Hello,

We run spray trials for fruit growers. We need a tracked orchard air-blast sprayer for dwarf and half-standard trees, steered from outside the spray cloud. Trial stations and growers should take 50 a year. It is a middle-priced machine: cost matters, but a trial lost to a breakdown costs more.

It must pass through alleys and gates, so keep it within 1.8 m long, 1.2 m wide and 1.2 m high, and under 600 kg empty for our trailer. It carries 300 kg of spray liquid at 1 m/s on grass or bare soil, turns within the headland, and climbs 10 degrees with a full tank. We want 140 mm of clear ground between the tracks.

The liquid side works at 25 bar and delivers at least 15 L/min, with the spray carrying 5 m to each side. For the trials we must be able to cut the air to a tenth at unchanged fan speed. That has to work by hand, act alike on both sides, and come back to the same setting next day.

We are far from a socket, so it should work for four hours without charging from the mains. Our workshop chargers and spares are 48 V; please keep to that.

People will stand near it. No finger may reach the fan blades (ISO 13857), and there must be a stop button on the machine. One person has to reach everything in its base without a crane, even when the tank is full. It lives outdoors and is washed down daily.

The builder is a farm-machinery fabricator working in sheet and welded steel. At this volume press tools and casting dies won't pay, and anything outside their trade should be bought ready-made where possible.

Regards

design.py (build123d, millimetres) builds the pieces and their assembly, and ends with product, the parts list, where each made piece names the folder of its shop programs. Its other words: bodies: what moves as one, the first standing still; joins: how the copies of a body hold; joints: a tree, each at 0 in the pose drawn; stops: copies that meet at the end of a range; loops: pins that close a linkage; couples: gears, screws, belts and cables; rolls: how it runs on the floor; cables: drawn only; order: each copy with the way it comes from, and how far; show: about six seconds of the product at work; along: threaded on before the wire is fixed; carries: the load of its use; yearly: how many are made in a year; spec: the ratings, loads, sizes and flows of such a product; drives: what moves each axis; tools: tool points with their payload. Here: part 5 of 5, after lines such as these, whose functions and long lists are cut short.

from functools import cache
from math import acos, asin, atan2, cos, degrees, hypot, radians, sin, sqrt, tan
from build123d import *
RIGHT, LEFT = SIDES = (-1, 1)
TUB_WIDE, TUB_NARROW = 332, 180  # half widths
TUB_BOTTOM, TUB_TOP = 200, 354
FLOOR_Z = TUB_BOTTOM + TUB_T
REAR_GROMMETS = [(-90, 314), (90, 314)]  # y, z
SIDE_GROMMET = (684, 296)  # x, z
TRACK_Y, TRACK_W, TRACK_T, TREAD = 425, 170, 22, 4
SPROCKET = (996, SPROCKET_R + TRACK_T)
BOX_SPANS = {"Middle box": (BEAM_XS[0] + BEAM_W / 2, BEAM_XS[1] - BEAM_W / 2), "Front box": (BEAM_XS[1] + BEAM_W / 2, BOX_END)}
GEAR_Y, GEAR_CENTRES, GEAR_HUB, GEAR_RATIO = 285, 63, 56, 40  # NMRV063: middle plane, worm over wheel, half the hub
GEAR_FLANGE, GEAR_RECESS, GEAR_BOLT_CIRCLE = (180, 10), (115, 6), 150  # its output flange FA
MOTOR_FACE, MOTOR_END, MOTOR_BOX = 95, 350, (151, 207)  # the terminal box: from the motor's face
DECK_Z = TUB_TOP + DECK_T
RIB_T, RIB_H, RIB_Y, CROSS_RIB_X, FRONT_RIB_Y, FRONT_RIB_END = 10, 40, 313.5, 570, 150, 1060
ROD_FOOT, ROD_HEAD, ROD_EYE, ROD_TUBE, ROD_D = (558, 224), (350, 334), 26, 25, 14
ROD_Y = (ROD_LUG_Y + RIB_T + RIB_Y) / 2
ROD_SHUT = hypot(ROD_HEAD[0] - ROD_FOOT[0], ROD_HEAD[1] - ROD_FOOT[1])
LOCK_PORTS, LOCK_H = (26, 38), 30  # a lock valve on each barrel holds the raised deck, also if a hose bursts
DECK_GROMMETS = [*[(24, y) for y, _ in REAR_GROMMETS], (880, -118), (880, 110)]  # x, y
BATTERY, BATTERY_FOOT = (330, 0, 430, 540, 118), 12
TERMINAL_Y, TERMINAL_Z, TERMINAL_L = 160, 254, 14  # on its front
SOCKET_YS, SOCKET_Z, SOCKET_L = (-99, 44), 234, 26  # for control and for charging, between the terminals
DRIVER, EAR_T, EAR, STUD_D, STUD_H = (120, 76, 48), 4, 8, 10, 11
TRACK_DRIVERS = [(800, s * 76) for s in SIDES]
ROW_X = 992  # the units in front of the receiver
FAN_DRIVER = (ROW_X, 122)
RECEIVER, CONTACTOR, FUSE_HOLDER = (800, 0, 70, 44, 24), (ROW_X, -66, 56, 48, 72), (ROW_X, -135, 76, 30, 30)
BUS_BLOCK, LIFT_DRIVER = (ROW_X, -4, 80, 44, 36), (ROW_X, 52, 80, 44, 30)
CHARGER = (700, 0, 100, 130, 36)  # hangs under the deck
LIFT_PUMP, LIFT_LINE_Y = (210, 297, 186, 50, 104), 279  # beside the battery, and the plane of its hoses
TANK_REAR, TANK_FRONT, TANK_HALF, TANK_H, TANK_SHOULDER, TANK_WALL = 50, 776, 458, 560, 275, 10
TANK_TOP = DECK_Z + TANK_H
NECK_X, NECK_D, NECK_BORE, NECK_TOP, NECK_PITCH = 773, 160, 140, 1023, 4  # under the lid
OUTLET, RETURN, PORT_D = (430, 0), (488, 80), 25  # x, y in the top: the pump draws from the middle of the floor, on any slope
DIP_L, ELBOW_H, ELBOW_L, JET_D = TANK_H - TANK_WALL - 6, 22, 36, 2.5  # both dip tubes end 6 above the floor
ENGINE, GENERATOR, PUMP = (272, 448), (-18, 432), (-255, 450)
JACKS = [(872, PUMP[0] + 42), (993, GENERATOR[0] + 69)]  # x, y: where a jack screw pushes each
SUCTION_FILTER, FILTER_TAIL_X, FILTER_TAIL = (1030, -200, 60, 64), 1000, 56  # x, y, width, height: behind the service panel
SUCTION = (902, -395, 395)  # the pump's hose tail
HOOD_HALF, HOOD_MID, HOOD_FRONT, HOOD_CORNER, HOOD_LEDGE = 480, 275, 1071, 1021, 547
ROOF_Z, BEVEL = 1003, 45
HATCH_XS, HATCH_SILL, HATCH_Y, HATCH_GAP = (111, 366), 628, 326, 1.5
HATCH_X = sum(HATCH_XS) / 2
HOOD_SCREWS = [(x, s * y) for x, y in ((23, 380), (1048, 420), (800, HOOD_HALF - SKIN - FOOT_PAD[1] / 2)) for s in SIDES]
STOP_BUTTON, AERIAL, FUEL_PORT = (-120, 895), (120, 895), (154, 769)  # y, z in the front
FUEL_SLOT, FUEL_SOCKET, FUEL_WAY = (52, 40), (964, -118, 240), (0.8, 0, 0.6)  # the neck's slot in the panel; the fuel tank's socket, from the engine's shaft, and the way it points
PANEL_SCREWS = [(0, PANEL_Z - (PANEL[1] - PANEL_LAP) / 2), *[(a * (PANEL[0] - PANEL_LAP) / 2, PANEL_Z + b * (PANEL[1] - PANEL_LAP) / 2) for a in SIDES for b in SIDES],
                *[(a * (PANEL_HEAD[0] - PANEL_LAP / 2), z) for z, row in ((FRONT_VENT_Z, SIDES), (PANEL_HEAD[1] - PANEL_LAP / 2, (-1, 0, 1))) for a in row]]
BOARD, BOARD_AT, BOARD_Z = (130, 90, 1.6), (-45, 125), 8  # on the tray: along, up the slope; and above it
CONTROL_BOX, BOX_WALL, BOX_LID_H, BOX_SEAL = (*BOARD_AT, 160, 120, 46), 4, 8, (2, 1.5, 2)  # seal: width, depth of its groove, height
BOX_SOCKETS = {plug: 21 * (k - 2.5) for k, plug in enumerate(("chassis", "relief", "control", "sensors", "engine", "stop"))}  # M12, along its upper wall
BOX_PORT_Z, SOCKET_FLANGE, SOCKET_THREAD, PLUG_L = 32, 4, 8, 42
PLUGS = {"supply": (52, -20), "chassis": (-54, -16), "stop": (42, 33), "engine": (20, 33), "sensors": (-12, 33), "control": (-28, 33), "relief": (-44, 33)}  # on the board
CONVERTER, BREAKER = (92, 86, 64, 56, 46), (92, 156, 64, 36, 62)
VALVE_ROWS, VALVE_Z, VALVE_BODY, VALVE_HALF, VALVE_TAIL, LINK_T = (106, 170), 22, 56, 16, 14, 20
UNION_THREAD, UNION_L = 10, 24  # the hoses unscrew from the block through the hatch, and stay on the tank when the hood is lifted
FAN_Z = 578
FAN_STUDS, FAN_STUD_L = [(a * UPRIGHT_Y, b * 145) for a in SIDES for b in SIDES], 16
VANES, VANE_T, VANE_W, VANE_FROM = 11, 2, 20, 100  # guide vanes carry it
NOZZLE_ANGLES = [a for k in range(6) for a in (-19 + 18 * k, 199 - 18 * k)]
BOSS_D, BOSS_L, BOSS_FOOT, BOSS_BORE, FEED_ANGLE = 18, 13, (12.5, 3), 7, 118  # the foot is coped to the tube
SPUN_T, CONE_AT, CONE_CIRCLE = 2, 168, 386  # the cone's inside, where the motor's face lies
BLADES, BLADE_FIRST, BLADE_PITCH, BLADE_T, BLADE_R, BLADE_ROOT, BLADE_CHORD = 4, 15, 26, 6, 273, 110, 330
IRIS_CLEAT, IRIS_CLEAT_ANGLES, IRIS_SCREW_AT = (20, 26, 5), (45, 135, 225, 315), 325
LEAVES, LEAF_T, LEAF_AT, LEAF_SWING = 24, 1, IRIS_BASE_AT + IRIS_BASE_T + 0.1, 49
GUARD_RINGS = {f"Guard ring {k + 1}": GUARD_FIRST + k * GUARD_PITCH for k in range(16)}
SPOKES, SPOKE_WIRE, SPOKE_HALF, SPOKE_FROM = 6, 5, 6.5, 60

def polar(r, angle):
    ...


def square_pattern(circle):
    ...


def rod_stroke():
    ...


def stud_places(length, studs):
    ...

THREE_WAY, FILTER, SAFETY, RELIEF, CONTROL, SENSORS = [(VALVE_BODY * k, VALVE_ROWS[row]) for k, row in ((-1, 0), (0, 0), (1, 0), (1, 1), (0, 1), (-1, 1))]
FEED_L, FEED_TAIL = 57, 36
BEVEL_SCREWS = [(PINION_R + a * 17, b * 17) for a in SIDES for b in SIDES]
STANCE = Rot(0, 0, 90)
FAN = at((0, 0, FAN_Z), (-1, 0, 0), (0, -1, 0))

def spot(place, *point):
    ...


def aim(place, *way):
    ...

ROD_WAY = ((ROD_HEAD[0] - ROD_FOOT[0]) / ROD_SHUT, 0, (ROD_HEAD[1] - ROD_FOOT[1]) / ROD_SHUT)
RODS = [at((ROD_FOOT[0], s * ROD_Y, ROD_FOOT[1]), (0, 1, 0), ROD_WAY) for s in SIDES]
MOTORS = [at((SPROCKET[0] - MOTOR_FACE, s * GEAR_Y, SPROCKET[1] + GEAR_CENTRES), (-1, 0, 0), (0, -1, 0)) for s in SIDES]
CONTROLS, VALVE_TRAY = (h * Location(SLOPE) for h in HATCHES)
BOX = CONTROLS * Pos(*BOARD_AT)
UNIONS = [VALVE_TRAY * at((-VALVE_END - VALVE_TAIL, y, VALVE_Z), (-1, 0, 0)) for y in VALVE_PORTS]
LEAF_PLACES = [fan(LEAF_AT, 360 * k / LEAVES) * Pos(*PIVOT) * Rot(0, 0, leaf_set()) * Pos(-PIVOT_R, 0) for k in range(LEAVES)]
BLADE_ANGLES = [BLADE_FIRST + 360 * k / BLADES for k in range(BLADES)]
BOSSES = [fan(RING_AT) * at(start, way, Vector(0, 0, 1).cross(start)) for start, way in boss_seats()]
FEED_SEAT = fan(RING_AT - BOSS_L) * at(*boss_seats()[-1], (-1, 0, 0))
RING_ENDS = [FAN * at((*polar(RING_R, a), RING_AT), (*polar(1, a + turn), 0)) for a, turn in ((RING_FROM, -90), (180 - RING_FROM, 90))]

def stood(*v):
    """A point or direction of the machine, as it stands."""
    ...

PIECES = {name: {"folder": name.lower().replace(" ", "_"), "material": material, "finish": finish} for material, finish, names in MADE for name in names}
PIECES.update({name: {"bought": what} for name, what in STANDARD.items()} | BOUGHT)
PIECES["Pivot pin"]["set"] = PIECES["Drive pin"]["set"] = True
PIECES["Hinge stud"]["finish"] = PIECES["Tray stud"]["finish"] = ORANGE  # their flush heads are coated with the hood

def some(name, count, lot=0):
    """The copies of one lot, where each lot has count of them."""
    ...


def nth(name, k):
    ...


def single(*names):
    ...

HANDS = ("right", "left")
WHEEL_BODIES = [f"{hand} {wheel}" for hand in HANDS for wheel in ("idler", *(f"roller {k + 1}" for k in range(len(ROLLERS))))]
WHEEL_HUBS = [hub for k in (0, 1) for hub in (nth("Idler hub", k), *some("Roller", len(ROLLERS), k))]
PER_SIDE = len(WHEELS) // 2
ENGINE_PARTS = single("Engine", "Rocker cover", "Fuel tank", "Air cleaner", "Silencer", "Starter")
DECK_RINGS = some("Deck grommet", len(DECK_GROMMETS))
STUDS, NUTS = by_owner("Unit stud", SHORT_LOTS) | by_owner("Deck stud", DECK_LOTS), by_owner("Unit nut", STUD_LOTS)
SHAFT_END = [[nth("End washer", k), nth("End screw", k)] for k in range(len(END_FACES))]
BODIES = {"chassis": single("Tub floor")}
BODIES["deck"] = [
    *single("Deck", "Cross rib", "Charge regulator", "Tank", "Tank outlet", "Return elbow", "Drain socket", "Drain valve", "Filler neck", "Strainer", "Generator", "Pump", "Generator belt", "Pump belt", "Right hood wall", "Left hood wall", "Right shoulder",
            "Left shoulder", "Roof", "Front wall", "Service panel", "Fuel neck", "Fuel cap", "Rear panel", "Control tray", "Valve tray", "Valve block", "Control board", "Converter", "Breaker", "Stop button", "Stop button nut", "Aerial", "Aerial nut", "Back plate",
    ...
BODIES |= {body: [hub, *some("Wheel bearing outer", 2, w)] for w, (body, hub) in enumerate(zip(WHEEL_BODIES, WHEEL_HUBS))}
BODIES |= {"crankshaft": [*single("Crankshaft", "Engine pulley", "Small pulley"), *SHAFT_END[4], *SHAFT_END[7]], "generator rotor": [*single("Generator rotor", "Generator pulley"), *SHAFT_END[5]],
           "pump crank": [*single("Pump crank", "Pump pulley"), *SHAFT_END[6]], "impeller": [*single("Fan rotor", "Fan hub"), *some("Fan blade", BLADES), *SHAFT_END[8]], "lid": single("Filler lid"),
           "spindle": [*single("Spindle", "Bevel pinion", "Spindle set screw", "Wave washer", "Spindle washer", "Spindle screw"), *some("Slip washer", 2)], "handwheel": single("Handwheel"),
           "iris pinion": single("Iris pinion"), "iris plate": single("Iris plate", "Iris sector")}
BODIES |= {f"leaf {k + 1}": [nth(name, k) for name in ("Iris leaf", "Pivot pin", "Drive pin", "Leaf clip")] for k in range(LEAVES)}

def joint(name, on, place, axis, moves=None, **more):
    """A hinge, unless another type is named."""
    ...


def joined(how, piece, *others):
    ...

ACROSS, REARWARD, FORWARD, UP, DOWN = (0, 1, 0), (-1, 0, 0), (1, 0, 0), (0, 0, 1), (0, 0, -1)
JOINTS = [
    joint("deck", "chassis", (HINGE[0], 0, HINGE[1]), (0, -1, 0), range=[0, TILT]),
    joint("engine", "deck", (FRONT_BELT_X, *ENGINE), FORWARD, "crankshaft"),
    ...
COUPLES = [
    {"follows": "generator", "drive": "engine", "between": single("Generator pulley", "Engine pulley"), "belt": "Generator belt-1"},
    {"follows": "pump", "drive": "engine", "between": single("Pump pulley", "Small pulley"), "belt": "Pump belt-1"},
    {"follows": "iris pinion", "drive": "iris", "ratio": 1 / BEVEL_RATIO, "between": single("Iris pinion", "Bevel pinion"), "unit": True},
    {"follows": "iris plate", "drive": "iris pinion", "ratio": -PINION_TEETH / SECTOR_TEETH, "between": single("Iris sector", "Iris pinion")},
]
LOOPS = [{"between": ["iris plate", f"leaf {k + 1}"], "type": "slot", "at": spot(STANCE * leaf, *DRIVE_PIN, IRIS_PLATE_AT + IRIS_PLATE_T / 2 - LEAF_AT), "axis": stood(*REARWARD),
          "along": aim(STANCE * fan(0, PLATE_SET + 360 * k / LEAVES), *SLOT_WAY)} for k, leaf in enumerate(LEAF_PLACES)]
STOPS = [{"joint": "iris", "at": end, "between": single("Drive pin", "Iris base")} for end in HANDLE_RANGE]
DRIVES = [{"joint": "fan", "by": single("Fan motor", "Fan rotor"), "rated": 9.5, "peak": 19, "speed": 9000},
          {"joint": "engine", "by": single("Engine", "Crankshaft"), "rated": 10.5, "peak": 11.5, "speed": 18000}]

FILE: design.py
# The steelwork is MAG welded, the hood, the guard and the aluminium TIG welded; the tank's fittings are spin welded, its neck butt welded; the outlet guard is resistance welded.
JOINS = [
    *joined("weld", "Tub floor-1", *single("Right tub side", "Left tub side"), *[c for name in ("Cross beam", "Hinge lug", "Rod lug", "Tapped rod lug") for c in some(name, 2)]),
    *joined("weld", "Deck-1", "Cross rib-1", *[c for name in ("Deck rib", "Front rib", "Middle rib", "Tail rib", "Head lug", "Jack lug", "Upright") for c in some(name, 2)]),
    *joined("weld", "Cross rib-1", *some("Deck rib", 2), *some("Front rib", 2), *some("Middle rib", 2)),
    *[[nth("Fan unit stud", k), nth("Upright", int(x < 0)), "weld"] for k, (x, _) in enumerate(FAN_STUDS)],
    *joined("snap", "Tub floor-1", "Grommet-1", "Grommet-2"), *joined("snap", "Deck-1", *DECK_RINGS),
    *joined("weld", "Tank-1", *single("Tank outlet", "Return elbow", "Drain socket", "Filler neck")), *[["Tank-1", insert, "overmould"] for insert in some("Tank insert", 6)],
    *joined("rests", "Filler neck-1", "Strainer-1"), *joined("snap", "Roof-1", "Neck collar-1"), *joined("weld", "Left hood wall-1", "Heat shield-1"),
    *joined("weld", "Front wall-1", "Roof-1", "Hood foot-3", "Hood foot-4"),
    *joined("press", "Tub floor-1", *STUDS["floor"], *STUDS["lips"]), *joined("press", "Deck-1", *STUDS["charger"], *STUDS["filter"]), *joined("press", "Back plate-1", *STUDS["cone"]),
    *joined("press", "Control tray-1", *STUDS["controls"]), *joined("press", "Valve tray-1", *STUDS["valves"]),
    *joined("press", "Front wall-1", *some("Panel nut", len(PANEL_SCREWS))), *[[nth("Hood nut", k), nth("Hood foot", k), "press"] for k in range(len(HOOD_SCREWS))],
    *joined("weld", "Fan hub-1", *some("Fan blade", BLADES)),
    *joined("weld", "Spray ring-1", *some("Ring boss", len(BOSSES)), *some("Ring post", 3)), *joined("crimp", "Spray ring-1", *some("Ring cap", 2)),
    *joined("weld", "Duct flange-1", "Duct-1", "Baffle-1", *some("Duct strut", 3)), *joined("weld", "Bell mouth-1", "Duct-1", "Iris back-1"), *joined("weld", "Iris back-1", *some("Iris cleat", 4)),
    *joined("weld", "Iris plate-1", "Iris sector-1"),
    *[j for k in range(LEAVES) for j in joined("stake", nth("Iris leaf", k), nth("Pivot pin", k), nth("Drive pin", k))],
    *joined("press", "Iris cover-1", *some("Guard nut", SPOKES)),
    *[j for piece in single(*GUARD_RINGS, "Guard cap") for j in joined("weld", piece, *some("Guard spoke", SPOKES))],
    *[j for piece in single("Outlet guard", "Duct") for j in joined("weld", piece, *some("Guide vane", VANES))], *joined("weld", "Duct flange-1", "Outlet guard-1"),
    *[j for w, hub in enumerate(WHEEL_HUBS) for j in joined("press", hub, *some("Wheel bearing outer", 2, w))],
]
for k, (s, hand) in enumerate(zip(SIDES, HANDS)):
    Hand, track, rod_y = hand.capitalize(), nth("Track", k), s * ROD_Y
    wall, shoulder = single(f"{Hand} hood wall", f"{Hand} shoulder")
    BODIES[f"{hand} idler"] += [*some("Idler disc", 2, k), *some("Idler bolt", 4, k), *some("Idler nut", 4, k)]
    BODIES[f"{hand} sprocket"] = [*[nth(name, k) for name in ("Sprocket hub", "Sprocket shaft", "Sprocket plate", "Sprocket packer", "Shaft spacer", "Shaft bearing inner", "Worm wheel")],
                                  *some("Sprocket disc", 2, k), *some("Key", 2, k), *some("Sprocket bolt", 4, k), *some("Sprocket nut", 4, k), *SHAFT_END[2 * k], *SHAFT_END[2 * k + 1]]
    BODIES |= {f"{hand} rotor": [nth("Track rotor", k)], f"{hand} barrel": single(f"{Hand} lifting rod"), f"{hand} ram": [nth("Ram", k)],
               f"{hand} hatch": [nth("Hatch", k), nth("Hatch handle", k), nth("Moving hinge leaf", k), *some("Handle screw", 2, k), *some("Hinge stud", 2, 2 * k + 1), *some("Hinge nut", 2, 2 * k + 1)]}
    JOINTS += [joint(f"{hand} track", "chassis", (SPROCKET[0], s * TRACK_Y, SPROCKET[1]), ACROSS, f"{hand} sprocket"),
               joint(f"{hand} rotor", "chassis", spot(MOTORS[k], 0, 0, 0), FORWARD),
               joint(f"{hand} barrel", "chassis", (ROD_FOOT[0], rod_y, ROD_FOOT[1]), ACROSS),
               joint(f"{hand} lift", f"{hand} barrel", spot(RODS[k], ROD_SHUT / 2, 0, 0), ROD_WAY, f"{hand} ram", type="slide", range=[0, rod_stroke()]),
               joint(f"{hand} hatch", "deck", (HATCH_X, s * HATCH_Y, ROOF_Z), (s, 0, 0), range=[0, 180], holds_by=[nth("Fixed hinge leaf", k), nth("Moving hinge leaf", k)])]
    LOOPS += [{"between": [f"{hand} ram", "deck"], "at": stood(ROD_HEAD[0], rod_y, ROD_HEAD[1]), "axis": stood(*ACROSS)}]
    COUPLES += [{"follows": f"{hand} rotor", "drive": f"{hand} track", "ratio": GEAR_RATIO, "between": [nth("Track rotor", k), nth("Worm wheel", k)], "unit": True},
                {"follows": f"{hand} idler", "drive": f"{hand} track", "between": [nth("Idler disc", 2 * k), nth("Sprocket plate", k)], "belt": track},
                *[{"follows": body, "drive": f"{hand} track", "between": [BODIES[body][0], nth("Sprocket disc", 2 * k)], "belt": track} for body in WHEEL_BODIES[k * PER_SIDE + 1:(k + 1) * PER_SIDE]]]
    STOPS += [{"joint": f"{hand} hatch", "at": 0, "between": [nth("Hatch", k), ("Control tray-1", "Valve tray-1")[k]]}, {"joint": f"{hand} hatch", "at": 180, "between": [nth("Hatch", k), shoulder]}]
    DRIVES += [{"joint": f"{hand} track", "by": [f"{Hand} track motor-1", nth("Track rotor", k)], "rated": 143, "peak": 286, "speed": 500, "brake": True},
               {"joint": f"{hand} lift", "by": [f"{Hand} lifting rod-1", nth("Ram", k)], "rated": 8000, "peak": 10000, "speed": 5, "brake": True}]  # its lock valve is the brake
    JOINS += [*joined("weld", nth("Inner plate", k), *some("Cross beam", 2), nth("Abutment", k)), *joined("weld", "Cross beam-1", nth("Abutment", k)), *joined("weld", nth("Yoke back", k), *some("Yoke arm", 2, k)),
              *joined("weld", nth("Track cover", k), nth("Cover hoop", k), *some("Cover post", 3, k)), *joined("snap", f"{Hand} tub side-1", nth("Grommet", 2 + k)),
              *joined("weld", nth("Hinge block", k), nth("Hinge lug", k), "Tub floor-1", f"{Hand} tub side-1"),
              *joined("weld", nth("Middle box", k), nth("Inner plate", k), *some("Cross beam", 2), nth("Frame pad", 3 * k)), *joined("weld", nth("Frame gusset", k), nth("Inner plate", k), "Cross beam-1"),
              *joined("weld", nth("Front box", k), nth("Inner plate", k), "Cross beam-2", *some("Frame pad", 3, k)[1:]),
              *joined("weld", shoulder, wall, "Roof-1", nth("Scoop", k)), *joined("weld", wall, "Front wall-1", nth("Scoop", k), nth("Hood foot", k), nth("Hood foot", 4 + k)), *joined("weld", nth("Brow cheek", k), "Roof-1", shoulder),
              *joined("press", shoulder, *some("Hinge stud", 2, 2 * k)), *joined("press", nth("Hatch", k), *some("Hinge stud", 2, 2 * k + 1)), *joined("press", wall, *some("Tray stud", 4, k))]


# ======== order of assembly
def put(copies, way=None, travel=30, path=(), **more):
    way_in = {"from": stood(*way), "travel": travel} if way else {"path": [stood(*move) for move in path]} if path else {}
    return {"put": [copies] if isinstance(copies, str) else list(copies), **way_in, **more}


def group(name, steps, way=None, travel=30, **more):
    """Built aside, then put in."""
    return [{"group": name, "steps": steps}, put("@" + name, way, travel, **more)]


def wheel_steps(w, out, inward):
    rings = lambda e: [nth("Wheel bearing inner", 2 * w + e), nth("Wheel bearing outer", 2 * w + e)]
    return [put(WHEEL_HUBS[w]), put(rings(0), inward, 20), put(nth("Wheel axle", w), out, 110), put(rings(1), out, 30), put(nth("Axle spacer", 2 * w), inward, 15), put(nth("Axle spacer", 2 * w + 1), out, 15)]


def end_steps(k, way):
    return [put(SHAFT_END[k][0], way, 10), put(SHAFT_END[k][1], way, 20)]


def track_steps(k):
    hand, out, inward, first = HANDS[k], (0, SIDES[k], 0), (0, -SIDES[k], 0), k * PER_SIDE
    Hand, axle_ends = hand.capitalize(), lambda e, way: [put(some(name, 2 * PER_SIDE, k)[e::2], way, 25) for name in ("Axle washer", "Axle screw")]
    discs = lambda name: [put(nth(name + " disc", 2 * k), inward, 30), put(nth(name + " disc", 2 * k + 1), out, 30), put(some(name + " bolt", 4, k), out, 90), put(some(name + " nut", 4, k), inward, 20)]
    return [
        *[step for w in range(first + 1, first + PER_SIDE) for step in group(WHEEL_BODIES[w] + " set", wheel_steps(w, out, inward), out, 130)],
        *group(f"{hand} yoke", [put(nth("Yoke back", k)), put(some("Yoke arm", 2, k), REARWARD, 10), put(nth("Tension bolt", k), REARWARD, 300), put(nth("Tension nut", 3 * k), FORWARD, 150), put(nth("Tension nut", 3 * k + 1), FORWARD, 70)], REARWARD, 400),
        put(nth("Tension nut", 3 * k + 2), FORWARD, 40),
        *group(f"{hand} idler set", wheel_steps(first, out, inward) + discs("Idler"), REARWARD, 220),
        *axle_ends(0, inward), put(nth("Centring ring", k), inward, 10),
        put([*single(f"{Hand} reducer", f"{Hand} track motor"), nth("Worm wheel", k), nth("Track rotor", k)], path=[[0, -SIDES[k] * 8, 0], [0, 0, 350]]),
        *[put(nut, (0, 0, 1 if z > 0 else -1), 40) for nut, (_, z) in zip(some("Reducer nut", 4, k), square_pattern(GEAR_BOLT_CIRCLE))], put(some("Reducer screw", 4, k), out, 35),
        *group(f"{hand} shaft", [put(nth("Sprocket shaft", k)), put(some("Key", 2, k), FORWARD, 15)], out, 280), *end_steps(2 * k, inward),
        *group(f"{hand} sprocket set", [put(nth("Sprocket hub", k)), put(nth("Sprocket plate", k), out, 50), put(nth("Sprocket packer", k), out, 30), *discs("Sprocket")], out, 130),
        put(nth("Shaft spacer", k), out, 45), put(nth("Outer plate", k), out, 30), put(some("Frame screw", 3, k), out, 30), *axle_ends(1, out),
        *group(f"{hand} housing", [put(nth("Bearing housing", k)), put([nth("Shaft bearing inner", k), nth("Shaft bearing outer", k)], inward, 20)], out, 25),
        put(some("Housing washer", 4, k), out, 10), put(some("Housing screw", 4, k), out, 35), *end_steps(2 * k + 1, out),
        put(nth("Track", k), in_place="wound"),  # it is endless, and is levered over sprocket and idler with the idler run back
        *group(f"{hand} cover", [put(nth("Track cover", k)), put(some("Cover post", 3, k), inward, 20), put(nth("Cover hoop", k), inward, 160)], out, 150),
        put(some("Cover screw", 3, k), inward, 25),
    ]


def hatch_steps(k):
    out, inward = (0, SIDES[k], 0), (0, -SIDES[k], 0)
    return [put(some("Hinge stud", 2, 2 * k), UP, 15), put(some("Tray stud", 4, k), out, 15),
            put([nth("Fixed hinge leaf", k), nth("Moving hinge leaf", k)], DOWN, 700), put(some("Hinge nut", 2, 2 * k), DOWN, 15),
            *group(f"{HANDS[k]} hatch set", [put(nth("Hatch", k)), put(some("Hinge stud", 2, 2 * k + 1), UP, 15), put(nth("Hatch handle", k), out, 10), put(some("Handle screw", 2, k), inward, 12)], UP, 400),
            put(some("Hinge nut", 2, 2 * k + 1), DOWN, 15)]


def outward(angle):
    return aim(FAN, *polar(1, angle), 0)


ON_CONTROLS, ON_VALVES = aim(CONTROLS, 0, 0, 1), aim(VALVE_TRAY, 0, 0, 1)
IRIS_STEPS = [
    put("Iris base-1"), put(some("Pillar stud", 6), FORWARD, 15),
    *group("leaves", [step for k, leaf in enumerate(LEAF_PLACES)
                      for step in group(f"leaf set {k + 1}", [put(nth("Iris leaf", k)), put([nth("Pivot pin", k), nth("Drive pin", k)], FORWARD, 12)], aim(leaf, 1, 0, 0) if k else None, 300)], REARWARD, 30),
    *[put(nth("Leaf clip", k), aim(leaf, 1, 0, 0), 20) for k, leaf in enumerate(LEAF_PLACES)],
    *group("plate", [put("Iris plate-1"), put("Iris sector-1", FORWARD, 10)], FORWARD, 15),
    put(some("Iris pillar", 6), FORWARD, 15),
]
DUCT_STEPS = [
    put("Duct flange-1"), put("Outlet guard-1", REARWARD), put("Duct-1", REARWARD), put(some("Guide vane", VANES), REARWARD, 190), put(some("Duct strut", 3), FORWARD), put("Baffle-1", FORWARD, 110),
    put("Bell mouth-1", REARWARD), put("Iris back-1", REARWARD), put(some("Iris cleat", 4), REARWARD),
]
INLET_STEPS = [
    put(single("Bevel case", "Iris pinion", "Bevel pinion"), REARWARD, 40), put(some("Bevel screw", len(BEVEL_SCREWS)), FORWARD, 15),
    *group("iris set", IRIS_STEPS, REARWARD, 50), *[put(screw, FORWARD, 45) for screw in some("Pillar screw", 6)],
    *group("iris cover", [put("Iris cover-1"), put(some("Guard nut", SPOKES), FORWARD, 80)], REARWARD, 90),
    *[put(nth("Rim screw", k), outward(a), 12) for k, a in enumerate(IRIS_CLEAT_ANGLES)],
    put("Spindle-1", outward(0), 25), put("Spindle set screw-1", FORWARD, 20),
    *[put(copy, outward(0), 30) for copy in ("Slip washer-1", "Handwheel-1", "Slip washer-2", *single("Wave washer", "Spindle washer", "Spindle screw"))],
    *group("guard", [put("Guard cap-1"), put(some("Guard spoke", SPOKES), FORWARD, 10), put(single(*GUARD_RINGS), FORWARD, 10)], REARWARD, 20),
    put(some("Guard washer", SPOKES), REARWARD, 10), put(some("Guard screw", SPOKES), REARWARD, 20),
]
FAN_STEPS = [
    put("Back plate-1"), put(STUDS["cone"], FORWARD, 18),
    *group("fan drive", [put("Guide cone-1"), put(single("Fan motor", "Fan rotor"), FORWARD, 250), put(some("Fan motor screw", 4), REARWARD, 15)], REARWARD, 20), put(NUTS["cone"], REARWARD, 15),
    *group("spray set", [put("Spray ring-1"), put(some("Ring post", 3), FORWARD, 10), *[put(nth("Ring boss", k), aim(boss, 0, 0, 1), 10) for k, boss in enumerate(BOSSES)],
                         *[put(copy, aim(boss, 0, 0, 1), 15) for copy, boss in zip([*some("Nozzle", len(NOZZLE_ANGLES)), "Feed elbow-1"], BOSSES)],
                         *[put(nth("Ring cap", k), aim(end, 0, 0, 1), 12) for k, end in enumerate(RING_ENDS)]], REARWARD, 330),
    put(some("Post screw", 3), FORWARD, 20),
    *group("duct set", DUCT_STEPS, REARWARD, 300), put(some("Strut screw", 3), FORWARD, 25),
    *group("impeller set", [put("Fan hub-1"), *[put(nth("Fan blade", k), outward(a), 20) for k, a in enumerate(BLADE_ANGLES)]], REARWARD, 220), *end_steps(8, REARWARD),
    *INLET_STEPS,
]
BOX_STEPS = [
    put("Control box-1"), put(some("Box socket", 6), aim(BOX, 0, 1, 0), 10), put("Control board-1", ON_CONTROLS, 50), put(some("Board screw", 6), ON_CONTROLS, 50), put("Box gland-1", aim(BOX, 1, 0, 0), 12),
    put(single("Box lid", "Box seal"), ON_CONTROLS, 10), put(some("Box screw", 4), ON_CONTROLS, 20), put(some("Box plug", 6), aim(BOX, 0, 1, 0), 12),
]
HOOD_STEPS = [
    put("Roof-1"),
    *[step for k, (s, Hand) in enumerate(zip(SIDES, ("Right", "Left")))
      for step in (put(f"{Hand} shoulder-1", (0, s, 0)), put(nth("Scoop", k), DOWN, 60), put(f"{Hand} hood wall-1", DOWN, 660), put(nth("Brow cheek", k), UP, 120))],
    put("Front wall-1", FORWARD, 130), put(some("Panel nut", len(PANEL_SCREWS)), REARWARD, 10), put("Heat shield-1", DOWN, 400), put("Neck collar-1", UP, 12),
    *[step for k in range(len(HOOD_SCREWS)) for step in group(f"foot {k + 1}", [put(nth("Hood foot", k)), put(nth("Hood nut", k), UP, 10)], DOWN, 15)],
    *hatch_steps(0), *hatch_steps(1),
    *group("controls", [put("Control tray-1"), put(STUDS["controls"], [-v for v in ON_CONTROLS], 18), *group("box", BOX_STEPS, ON_CONTROLS, 20),
                        put(single("Converter", "Breaker"), ON_CONTROLS, 20), put(NUTS["controls"], ON_CONTROLS, 12)], path=[[0, 200, 0], [0, 0, -680]]),
    put(some("Tray nut", 4), ACROSS, 15),
    *group("valves", [put("Valve tray-1"), put(STUDS["valves"], [-v for v in ON_VALVES], 18), put("Valve block-1", ON_VALVES, 30), put(NUTS["valves"], ON_VALVES, 45),
                      put([*some("Pressure union", 2), "Return union-1"], FORWARD, 15)], path=[[0, -200, 0], [0, 0, -680]]),
    put(some("Tray nut", 4, 1), (0, -1, 0), 15),
    put(single("Stop button", "Aerial"), FORWARD, 50), put(single("Stop button nut", "Aerial nut"), REARWARD, 45),
]


def machine(name, parts, pulleys, screws):
    """pulleys: each with its place in SHAFT_END and the way it comes from."""
    steps = [put(parts), *[step for pulley, k, way in pulleys for step in (put(pulley + "-1", way, 25), *end_steps(k, way))]]
    return [*group(name, steps, path=[[0, 0, 32], [350, 0, 0]]), put(some("Foot washer", 4, screws), DOWN, 10), put(some("Foot screw", 4, screws), DOWN, 20)]


DECK_STEPS = [
    put("Deck-1"), put("Cross rib-1", DOWN, 10), *[put(some(name, 2), DOWN, 50) for name in ("Deck rib", "Front rib", "Middle rib", "Tail rib", "Head lug")],
    put(some("Upright", 2) + some("Jack lug", 2), UP, 10), put(some("Fan unit stud", 4), REARWARD, 10), put(STUDS["filter"], DOWN, 22),
    put(DECK_RINGS, UP, 12), put(STUDS["charger"], UP, 22), put("Charge regulator-1", DOWN, 50), put(NUTS["charger"], DOWN, 12),
    put("Rear panel-1", REARWARD, 60), *group("fan unit", FAN_STEPS, REARWARD, 50),
    *[put(nth("Fan unit nut", k), path=[[-18, 0, 0], [0, -x, abs(x) * 0.6]]) for k, (x, _) in enumerate(FAN_STUDS)],
    *group("tank set", [put("Tank-1"), put(some("Tank insert", 6), DOWN, 20), put(single("Tank outlet", "Return elbow"), UP, 560), put("Filler neck-1", UP, 10), put("Drain socket-1", DOWN, 20)], UP, 700),
    put(some("Tank washer", 6), DOWN, 10), put(some("Tank screw", 6), DOWN, 20), put("Drain valve-1", DOWN, 25),
    # "wound": the belts are endless, and go over their pulleys with the machines slid together
    *machine("pump set", single("Pump", "Pump crank"), [("Pump pulley", 6, REARWARD)], 2),
    *machine("engine set", [*ENGINE_PARTS, "Crankshaft-1"], [("Engine pulley", 4, FORWARD), ("Small pulley", 7, REARWARD)], 0), put("Pump belt-1", in_place="wound"),
    *machine("generator set", single("Generator", "Generator rotor"), [("Generator pulley", 5, FORWARD)], 1), put("Generator belt-1", in_place="wound"),
    *[step for k in range(len(JACKS)) for step in group(f"jack {k + 1}", [put(nth("Jack screw", k)), put(nth("Jack nut", k), (0, -1, 0), 45)], ACROSS, 36)],
    put("Suction filter-1", UP, 20), put(NUTS["filter"], UP, 12),
    *group("hood", HOOD_STEPS, UP, 700), put(some("Hood screw", 6), DOWN, 20), put("Tail pipe-1", ACROSS, 50),
    put("Service panel-1", FORWARD, 60), put(some("Panel screw", len(PANEL_SCREWS)), FORWARD, 15),
    put("Fuel neck-1", FUEL_WAY, 220), put("Fuel cap-1", FUEL_WAY, 25),
    put("Strainer-1", UP, 130), put("Filler lid-1", UP, 30),
]
ORDER = [
    put("Tub floor-1"), put(STUDS["floor"] + STUDS["lips"], DOWN, 20),
    *[put(some(name, 2), UP, 160) for name in ("Hinge lug", "Hinge block", "Tapped rod lug", "Rod lug")], put("Right tub side-1", (0, -1, 0)), put("Left tub side-1", ACROSS), put(some("Cross beam", 2), DOWN, 10),
    *[put(nth(name, k), (0, s, 0), 130) for k, s in enumerate(SIDES) for name in ("Inner plate", "Abutment", *BOX_SPANS)],
    put(some("Frame gusset", 2), DOWN, 20), *[put(some("Frame pad", 3, k), (0, s, 0), 10) for k, s in enumerate(SIDES)],
    put(["Grommet-1", "Grommet-2"], REARWARD, 12), *[put(nth("Grommet", 2 + k), (0, s, 0), 12) for k, s in enumerate(SIDES)],
    *[step for k, (s, Hand) in enumerate(zip(SIDES, ("Right", "Left"))) for step in (put([f"{Hand} lifting rod-1", nth("Ram", k)], UP, 160), put(nth("Rod pin", 2 * k), (0, -s, 0), 55))],
    put("Battery-1", UP, 160), put(some("Battery screw", 4), DOWN, 25),
    put([*some("Motor driver", 3), *single("Receiver", "Contactor", "Main fuse", "Bus block", "Lift driver", "Lift pump")], UP, 160), put(NUTS["floor"], UP, 160),
    put("Receiver cover-1", UP, 160), put(NUTS["lips"], UP, 12),
    *track_steps(0), *track_steps(1),
    *group("superstructure", DECK_STEPS, UP, 200),
    *[put([nth("Hinge pin", k), nth("Rod pin", 2 * k + 1)], (0, s, 0), 62) for k, s in enumerate(SIDES)],
]


def cable(d, finish, *legs, bend=3.6, free_straight=False):
    """legs: a body, then the corners of the way on it. Each corner is rounded to bend diameters; the one after a change of body hangs free, or the straight before it."""
    corners = [(leg[0], Vector(p)) for leg in legs for p in leg[1:]]
    ways = [(b - a).normalized() for (_, a), (_, b) in zip(corners, corners[1:])]
    through = [(*corners[0], ways[0])]
    for (before, _), (body, p), u, v in zip(corners, corners[1:], ways, ways[1:]):
        half, r = radians(u.get_angle(v) / 2), LOOP_R if (before, body) == ("chassis", "deck") else bend * d
        before = body if free_straight else before
        middle = [(body, p + (v - u).normalized() * r * (1 / cos(half) - 1), (u + v).normalized())] if half > 0.5 and before == body else []
        through += [(before, p - u * r * tan(half), u), *middle, (body, p + v * r * tan(half), v)]
    through += [(*corners[-1], ways[-1])]
    return {"d": d, "finish": finish, "through": [[body, stood(*p), stood(*way)] for body, p, way in through]}


def stud(unit, count, k, dx=0, dy=0):
    """Where a cable's lug meets a unit's stud."""
    return unit[0] + stud_places(unit[2], count)[k] + dx * STUD_D / 2, unit[1] + dy * STUD_D / 2, FLOOR_Z + unit[4] + 6


def ahead(point, dx=0, dy=0, dz=0):
    return point[0] + dx, point[1] + dy, point[2] + dz


def on_board(plug):
    """From a plug on the board up to the height of the box's ports."""
    return [spot(BOX, *PLUGS[plug], z) for z in (BOARD_Z + BOARD[2], BOX_PORT_Z)]


def at_socket(plug, out):
    """On the axis of a socket of the control box, so far outside its wall."""
    return spot(BOX, BOX_SOCKETS[plug], CONTROL_BOX[3] / 2 + out, BOX_PORT_Z)


def over_lip(plug):
    """From a plug on the control box, over the tray's lip."""
    return [at_socket(plug, SOCKET_FLANGE + PLUG_L + out) for out in (0, 32)]


def lift_hose(k, port):
    """From the lift pump along the battery and round its corner, to a port of a rod's lock valve; the left one turns back in a loop."""
    x, _, z = over = spot(RODS[k], port, LOCK_H + 24, 0)
    way = [(x, LIFT_LINE_Y, z - 38), (x, 225, z - 38), (x, 225, z)] if k else [(x, LIFT_LINE_Y, z + 12), (x, 200, z + 12), (x, 130, z)]
    return cable(5, DARK, ("chassis", (LIFT_PUMP_FRONT, *way[0][1:]), *way), (f"{HANDS[k]} barrel", over, spot(RODS[k], port, LOCK_H, 0)), free_straight=True)


def over_battery(y, d):
    """Under the cross rib, along the battery's top and out through the rear grommet."""
    high = BATTERY_TOP + 1 + d / 2
    return [(CROSS_RIB_X + 4, y, BATTERY_TOP - 2), (BATTERY[0] + BATTERY[2] / 2 - 6, y, high), (BATTERY[0] - BATTERY[2] / 2 - 4, y, high)]


def up_the_tank(y, top):
    """The loop at the deck's hinge, and up through the deck behind the tank."""
    return [(LOOP_X, y, REAR_GROMMETS[0][1] - 17), (LOOP_X, y, top)]


RED, DARK, GREY, HOSE = "red rubber", "black rubber", "grey plastic", "#2a4a8a rubber"
BATTERY_TOP, TERMINAL_X, LOOP_X, LOOP_R = FLOOR_Z + BATTERY[4], BATTERY[0] + BATTERY[2] / 2 + TERMINAL_L, DECK_GROMMETS[0][0], 42
LIFT_PUMP_FRONT, UNIT_ENDS, ELBOW_Z = LIFT_PUMP[0] + LIFT_PUMP[2] / 2, [CONVERTER[0] + a * CONVERTER[2] / 2 for a in SIDES], TANK_TOP + ELBOW_H
SIGNAL_Y, POWER_Y = (y for y, _ in REAR_GROMMETS)
BUS_REAR, BUS_TOP, LIFT_TOP, RECEIVER_TOP = ROW_X - BUS_BLOCK[2] / 2, FLOOR_Z + BUS_BLOCK[4], FLOOR_Z + LIFT_DRIVER[4], FLOOR_Z + RECEIVER[4]
DRIVER_REAR, DRIVER_FRONT, DRIVER_SIDE, DRIVER_TOP = TRACK_DRIVERS[0][0] - DRIVER[0] / 2, TRACK_DRIVERS[0][0] + DRIVER[0] / 2, TRACK_DRIVERS[1][1] - DRIVER[1] / 2, FLOOR_Z + DRIVER[2]
RECEIVER_REAR, RECEIVER_FRONT, FAN_DRIVER_REAR = RECEIVER[0] - RECEIVER[2] / 2, RECEIVER[0] + RECEIVER[2] / 2, ROW_X - DRIVER[0] / 2
CHARGER_REAR, CHARGER_FRONT, UNDER_DECK, MOTOR_BOX_Y = CHARGER[0] - CHARGER[2] / 2, CHARGER[0] + CHARGER[2] / 2, TUB_TOP - 16, GEAR_Y - 26
MOTOR_BOX_X, SOCKET_X, CRANKCASE_Y = SPROCKET[0] - MOTOR_FACE - sum(MOTOR_BOX) / 2, BATTERY[0] + BATTERY[2] / 2 + SOCKET_L, ENGINE[0] - 66
LOW, MIDDLE, HIGH = FLOOR_Z + 2.6, FLOOR_Z + 7.5, FLOOR_Z + 17  # where cables cross in front of the receiver's cover
FUSE_IN, FUSE_OUT, SWITCH_IN, SWITCH_OUT = stud(FUSE_HOLDER, 2, 0, -1), stud(FUSE_HOLDER, 2, 1, 1), stud(CONTACTOR, 2, 1, 1), stud(CONTACTOR, 2, 0, -1)
BUS_PLUS, BUS_MINUS = stud(BUS_BLOCK, 4, 0, -1), stud(BUS_BLOCK, 4, 3, dy=1)
INLET, SPILL, DELIVERY = (spot(union, 0, 0, UNION_L) for union in UNIONS)
FEED, PUMP_OUT = spot(FEED_SEAT, FEED_TAIL, 0, FEED_L), (920, PUMP[0] - 156, PUMP[1] + 38)

# Rails
# 48 V, 215 A peak: battery > main fuse 225 A > contactor 250 A > bus block 250 A (35 mm2). Fused branches of the bus block:
#   track drivers, 2 x 70 A peak > motor phases and brake (d 12), Hall sensors (d 5); each driver lifts its motor's brake
#   fan driver, 70 A peak > fan motor phases (d 12), Hall sensors (d 5)
#   lift driver, 5 A > lift pump (d 5) > two hoses to the lock valve of each lifting rod (d 5); the deck keeps the rods in step
# 48 V, 35 A: generator > charge regulator > the battery's fused charging socket; from the same line, through the regulator's terminals, the starter and its relay (d 8)
# 48 V, 6 A: the battery's fused control socket > breaker, both poles > converter
# 12 V, 5 A: converter > control board > contactor coil (0.5 A), control and relief valve (1 A each), fuel solenoid and start relay (1.5 A), flow and pressure sensor
# 5 V, 1 A: the board's regulator > its controller, the receiver, the engine's throttle servo
# The board lies in a sealed box: the supply enters by a gland, all else by M12 connectors, which are undone to lift the hood.
# The board's chassis cable ends at the receiver's terminals, which pass speed, direction and enable to the four drivers, and the coil's current to the contactor.
# The stop button's contacts lie in the supply of the contactor's coil and of the fuel solenoid: the drives lose their power, the brakes close and the engine stops.
# All but the battery's leads have several cores. Lugs and ties aren't drawn, nor plugs and glands other than the control box's, nor the hose ends that are crimped over their tails
CABLES = [
    cable(11, RED, ("chassis", (TERMINAL_X, -TERMINAL_Y, TERMINAL_Z), (890, -TERMINAL_Y, TERMINAL_Z), ahead(FUSE_IN, -30), FUSE_IN)),
    cable(11, RED, ("chassis", FUSE_OUT, ahead(FUSE_OUT, 40), ahead(SWITCH_IN, 45), SWITCH_IN), bend=3.2),
    cable(11, RED, ("chassis", SWITCH_OUT, ahead(SWITCH_OUT, -52), ahead(BUS_PLUS, -36), BUS_PLUS), bend=3.2),
    cable(11, DARK, ("chassis", (TERMINAL_X, TERMINAL_Y, TERMINAL_Z), (870, TERMINAL_Y, TERMINAL_Z), (920, TERMINAL_Y, 266), (BUS_MINUS[0], TERMINAL_Y, 266), ahead(BUS_MINUS, 0, 70, 20), ahead(BUS_MINUS, 0, 20), BUS_MINUS), bend=3.2),
    *[cable(12, DARK, ("chassis", (BUS_REAR, BUS_BLOCK[1] + s * 13, HIGH), (BUS_REAR - 18, BUS_BLOCK[1] + s * 13, HIGH), (DRIVER_FRONT + 18, s * 54, HIGH), (DRIVER_FRONT, s * 54, HIGH))) for s in SIDES],
    cable(12, DARK, ("chassis", (ROW_X, 10, BUS_TOP), (ROW_X, 10, 300), (*FAN_DRIVER, 300), (*FAN_DRIVER, DRIVER_TOP))),
    cable(6, DARK, ("chassis", (ROW_X - 20, 12, BUS_TOP), (ROW_X - 20, 12, 266), (ROW_X - 20, 62, 266), (ROW_X - 20, 62, LIFT_TOP))),
    *[cable(d, finish, ("chassis", (DRIVER_REAR, s * y, 228), (SIDE_GROMMET[0] + dx, s * y, 228), (SIDE_GROMMET[0] + dx, s * (y + 68), SIDE_GROMMET[1]), (SIDE_GROMMET[0] + dx, s * (TUB_NARROW + 17), SIDE_GROMMET[1]),
                        (MOTOR_BOX_X + dx - 4, s * (MOTOR_BOX_Y - 16), SIDE_GROMMET[1]), (MOTOR_BOX_X + dx - 4, s * MOTOR_BOX_Y, SIDE_GROMMET[1])))
      for s in SIDES for d, finish, y, dx in ((12, DARK, 72, 5), (5, GREY, 56, -7))],
    *[cable(d, finish, ("chassis", (FAN_DRIVER_REAR, y, z), (650 - dy * 2, y, z), (626 - dy * 2, POWER_Y + dy, BATTERY_TOP - 2), *over_battery(POWER_Y + dy, d)),
            ("deck", *up_the_tank(POWER_Y + dy, 420), (40, POWER_Y + dy, 470), (40, 16 + 2 * dy, FAN_Z), (158 - CONE_AT, 16 + 2 * dy, FAN_Z))) for d, finish, y, z, dy in ((12, DARK, 146, 234, -4), (5, GREY, 156, 220, 7))],
    cable(5, GREY, ("chassis", (BUS_REAR, LIFT_DRIVER[1] - 16, LOW), (BUS_REAR - 24, LIFT_DRIVER[1] - 16, LOW), (896, 30, LOW), (577, 30, LOW), (577, 200, LOW), (577, 236, 274), (577, LIFT_LINE_Y, 274), (LIFT_PUMP_FRONT, LIFT_LINE_Y, 274))),
    *[lift_hose(k, port) for k in (0, 1) for port in LOCK_PORTS],
    *[cable(4, GREY, ("chassis", (RECEIVER[0], s * 14, RECEIVER_TOP), (RECEIVER[0], s * 14, 243), (RECEIVER[0] + 8, s * DRIVER_SIDE, 243))) for s in SIDES],
    *[cable(4, GREY, ("chassis", (RECEIVER_FRONT, y, HIGH), (RECEIVER_FRONT + 18, y, HIGH), (880, y, MIDDLE), (x, y, MIDDLE), (x + 12, to[1], MIDDLE), (*to, MIDDLE)))
      for y, x, to in ((-14, 918, (ROW_X - CONTACTOR[2] / 2, -48)), (8, 914, (BUS_REAR, 70)), (16, 900, (FAN_DRIVER_REAR, 96)))],
    cable(12, DARK, ("deck", (880, GENERATOR[0] - 36, GENERATOR[1] + 71), (*DECK_GROMMETS[2], GENERATOR[1] + 71), (*DECK_GROMMETS[2], UNDER_DECK - 12), (790, -45, UNDER_DECK - 2), (CHARGER_FRONT, -45, UNDER_DECK))),

    cable(8, RED, ("deck", (CHARGER_FRONT, 45, UNDER_DECK), (790, 45, UNDER_DECK), (*DECK_GROMMETS[3], UNDER_DECK), (*DECK_GROMMETS[3], ENGINE[1]), (DECK_GROMMETS[3][0], CRANKCASE_Y, ENGINE[1]))),
    cable(10, RED, ("deck", (CHARGER_REAR, -40, UNDER_DECK), (630, -40, UNDER_DECK), (596, -40, 322), (566, -40, 322), (530, -40, 344), (200, -40, 344), (84, -40, 344)),
          ("chassis", (84, SOCKET_YS[1], BATTERY_TOP + 6), *over_battery(SOCKET_YS[1], 10)[1::-1], (622, SOCKET_YS[1], BATTERY_TOP - 2), (622, SOCKET_YS[1], SOCKET_Z), (SOCKET_X, SOCKET_YS[1], SOCKET_Z))),
    cable(6, DARK, ("chassis", (SOCKET_X, SOCKET_YS[0], SOCKET_Z), (604, SOCKET_YS[0], SOCKET_Z), (604, SOCKET_YS[0], BATTERY_TOP - 2), *over_battery(SOCKET_YS[0], 6)),
          ("deck", *up_the_tank(SOCKET_YS[0], 770), (LOOP_X + 12, -200, 790), *[spot(CONTROLS, x, y, 6) for x, y in ((LOOP_X + 12 - HATCH_X, 202), (BREAKER[0], 202), (BREAKER[0], BREAKER[1] + BREAKER[3] / 2))])),
    cable(6, DARK, ("deck", *[spot(CONTROLS, UNIT_ENDS[1] + out, y, 20) for out, y in ((0, BREAKER[1]), (24, BREAKER[1]), (24, CONVERTER[1]), (0, CONVERTER[1]))])),
    cable(6, DARK, ("deck", *on_board("supply"), spot(CONTROLS, UNIT_ENDS[0], BOARD_AT[1] + PLUGS["supply"][1], BOX_PORT_Z))),
    *[cable(3, GREY, ("deck", *on_board(plug), at_socket(plug, -BOX_WALL))) for plug in BOX_SOCKETS],
    cable(8, GREY, ("chassis", (RECEIVER_REAR, -14, 220), (646, -14, 220), (616, SIGNAL_Y, BATTERY_TOP - 2), *over_battery(SIGNAL_Y, 8)),
          ("deck", *up_the_tank(SIGNAL_Y, ELBOW_Z), (at_socket("chassis", 0)[0], -150, ELBOW_Z), *over_lip("chassis")[::-1])),
    cable(4, DARK, ("chassis", (RECEIVER_REAR, 2, 220), (630, 2, 220), (600, SIGNAL_Y + 9, BATTERY_TOP - 2), *over_battery(SIGNAL_Y + 9, 4)),
          ("deck", *up_the_tank(SIGNAL_Y + 9, TANK_TOP + 2.5), (100, SIGNAL_Y + 9, TANK_TOP + 2.5), (240, AERIAL[0], TANK_TOP + 2.5), (810, AERIAL[0], TANK_TOP + 2.5), (900, *AERIAL), (HOOD_FRONT - 12, *AERIAL))),
    cable(6, GREY, ("deck", *over_lip("stop"), (300, STOP_BUTTON[0], TANK_TOP + 4), (810, STOP_BUTTON[0], TANK_TOP + 4), (900, *STOP_BUTTON), (HOOD_FRONT - 40, *STOP_BUTTON))),
    cable(6, GREY, ("deck", *over_lip("engine"), (280, -104, TANK_TOP + 4), (TANK_FRONT + 110, -104, TANK_TOP + 4), (930, 76, 720), (930, 76, ENGINE[1] + 32), (930, CRANKCASE_Y, ENGINE[1] + 32))),
    *[cable(5, GREY, ("deck", *over_lip(plug), (at_socket(plug, 0)[0], -150, TANK_TOP + 14), (at_socket(plug, 0)[0] + 50, 40, TANK_TOP + 14), spot(VALVE_TRAY, x, 262, 60), spot(VALVE_TRAY, x, VALVE_ROWS[1] + reach, 60)))
      for plug, x, reach in (("sensors", SENSORS[0] + 14, 9), ("control", CONTROL[0], 18), ("relief", RELIEF[0] - 16, 18))],
    # Hoses: suction to the filter and on to the pump, pressure, delivery to the spray ring, return to the tank.
    cable(26, HOSE, ("deck", (OUTLET[0], OUTLET[1] - ELBOW_L, ELBOW_Z), (OUTLET[0], SUCTION_FILTER[1], ELBOW_Z), (FILTER_TAIL_X, SUCTION_FILTER[1], ELBOW_Z), (FILTER_TAIL_X, SUCTION_FILTER[1], DECK_Z + SUCTION_FILTER[3] + FILTER_TAIL))),
    cable(26, HOSE, ("deck", (FILTER_TAIL_X, SUCTION_FILTER[1] - FILTER_TAIL, SUCTION[2]), (FILTER_TAIL_X, *SUCTION[1:]), SUCTION)),
    cable(17, HOSE, ("deck", PUMP_OUT, ahead(PUMP_OUT, 66), ahead(PUMP_OUT, 66, dz=240), (TANK_FRONT + 20, -280, 790), (TANK_FRONT + 20, 120, 790), (TANK_FRONT + 20, *INLET[1:]), INLET)),
    cable(17, HOSE, ("deck", DELIVERY, ahead(DELIVERY, 66), (DELIVERY[0] + 66, 230, TANK_TOP + 20), (FEED[0], 230, TANK_TOP + 20), (FEED[0], 230, FEED[2]), FEED)),
    cable(19, HOSE, ("deck", SPILL, (RETURN[0], *SPILL[1:]), (RETURN[0], 230, ELBOW_Z), (RETURN[0], RETURN[1] + ELBOW_L, ELBOW_Z))),
]

product = {
    "name": "Tracked orchard air-blast sprayer with an iris fan inlet",
    "yearly": 50,
    "pieces": PIECES,
    "bodies": BODIES,
    "joins": JOINS,
    "joints": JOINTS,
    "stops": STOPS,
    "loops": LOOPS,
    "couples": COUPLES,
    "drives": DRIVES,
    "rolls": {"along": stood(*FORWARD), "wheels": [[f"{hand} track", nth("Sprocket disc", 2 * k)] for k, hand in enumerate(HANDS)]},
    "tools": [{"on": "Tank-1", "at": stood((TANK_REAR + TANK_FRONT) / 2, 0, DECK_Z + TANK_H / 2), "payload_kg": 300}],
    "carries": [{"on": ["Tank-1"], "newtons": 2950}],
    "cables": CABLES,
    "order": ORDER,
    "show": [
        {"move": {"iris": 1890, "engine": 720}, "seconds": 1.2},
        {"move": {"fan": 1440, "engine": 2160, "roll": 600}, "seconds": 1.8, "steady": True},
        {"move": {"iris": -270, "fan": 2520, "engine": 3240, "roll": 0}, "seconds": 1.5, "steady": True},
        {"move": {"right lift": 125, "right hatch": 120}, "seconds": 1.3},
        {"move": {"right lift": 0, "right hatch": 0}, "seconds": 1},
    ],
    "spec": {"size": [1060, 1830, 1040], "grams": 490000, "volts": 48,
             "loads": [{"in": "Spray ring-1", "bar": 25}, {"in": "Tank-1", "bar": 0.06}],  # the tank is vented, and bears only its own head
             "flows": [{"of": "water", "bar": 0.06, "in": stood(NECK_X, 0, NECK_TOP - 10), "out": stood(OUTLET[0], OUTLET[1] - ELBOW_L + 5, ELBOW_Z), "bore": 16},
                       {"of": "water", "bar": 25, "in": spot(STANCE * FEED_SEAT, FEED_TAIL - 3, 0, FEED_L), "out": spot(STANCE * BOSSES[0], 0, 0, BOSS_L + 13), "bore": 6}]},
}
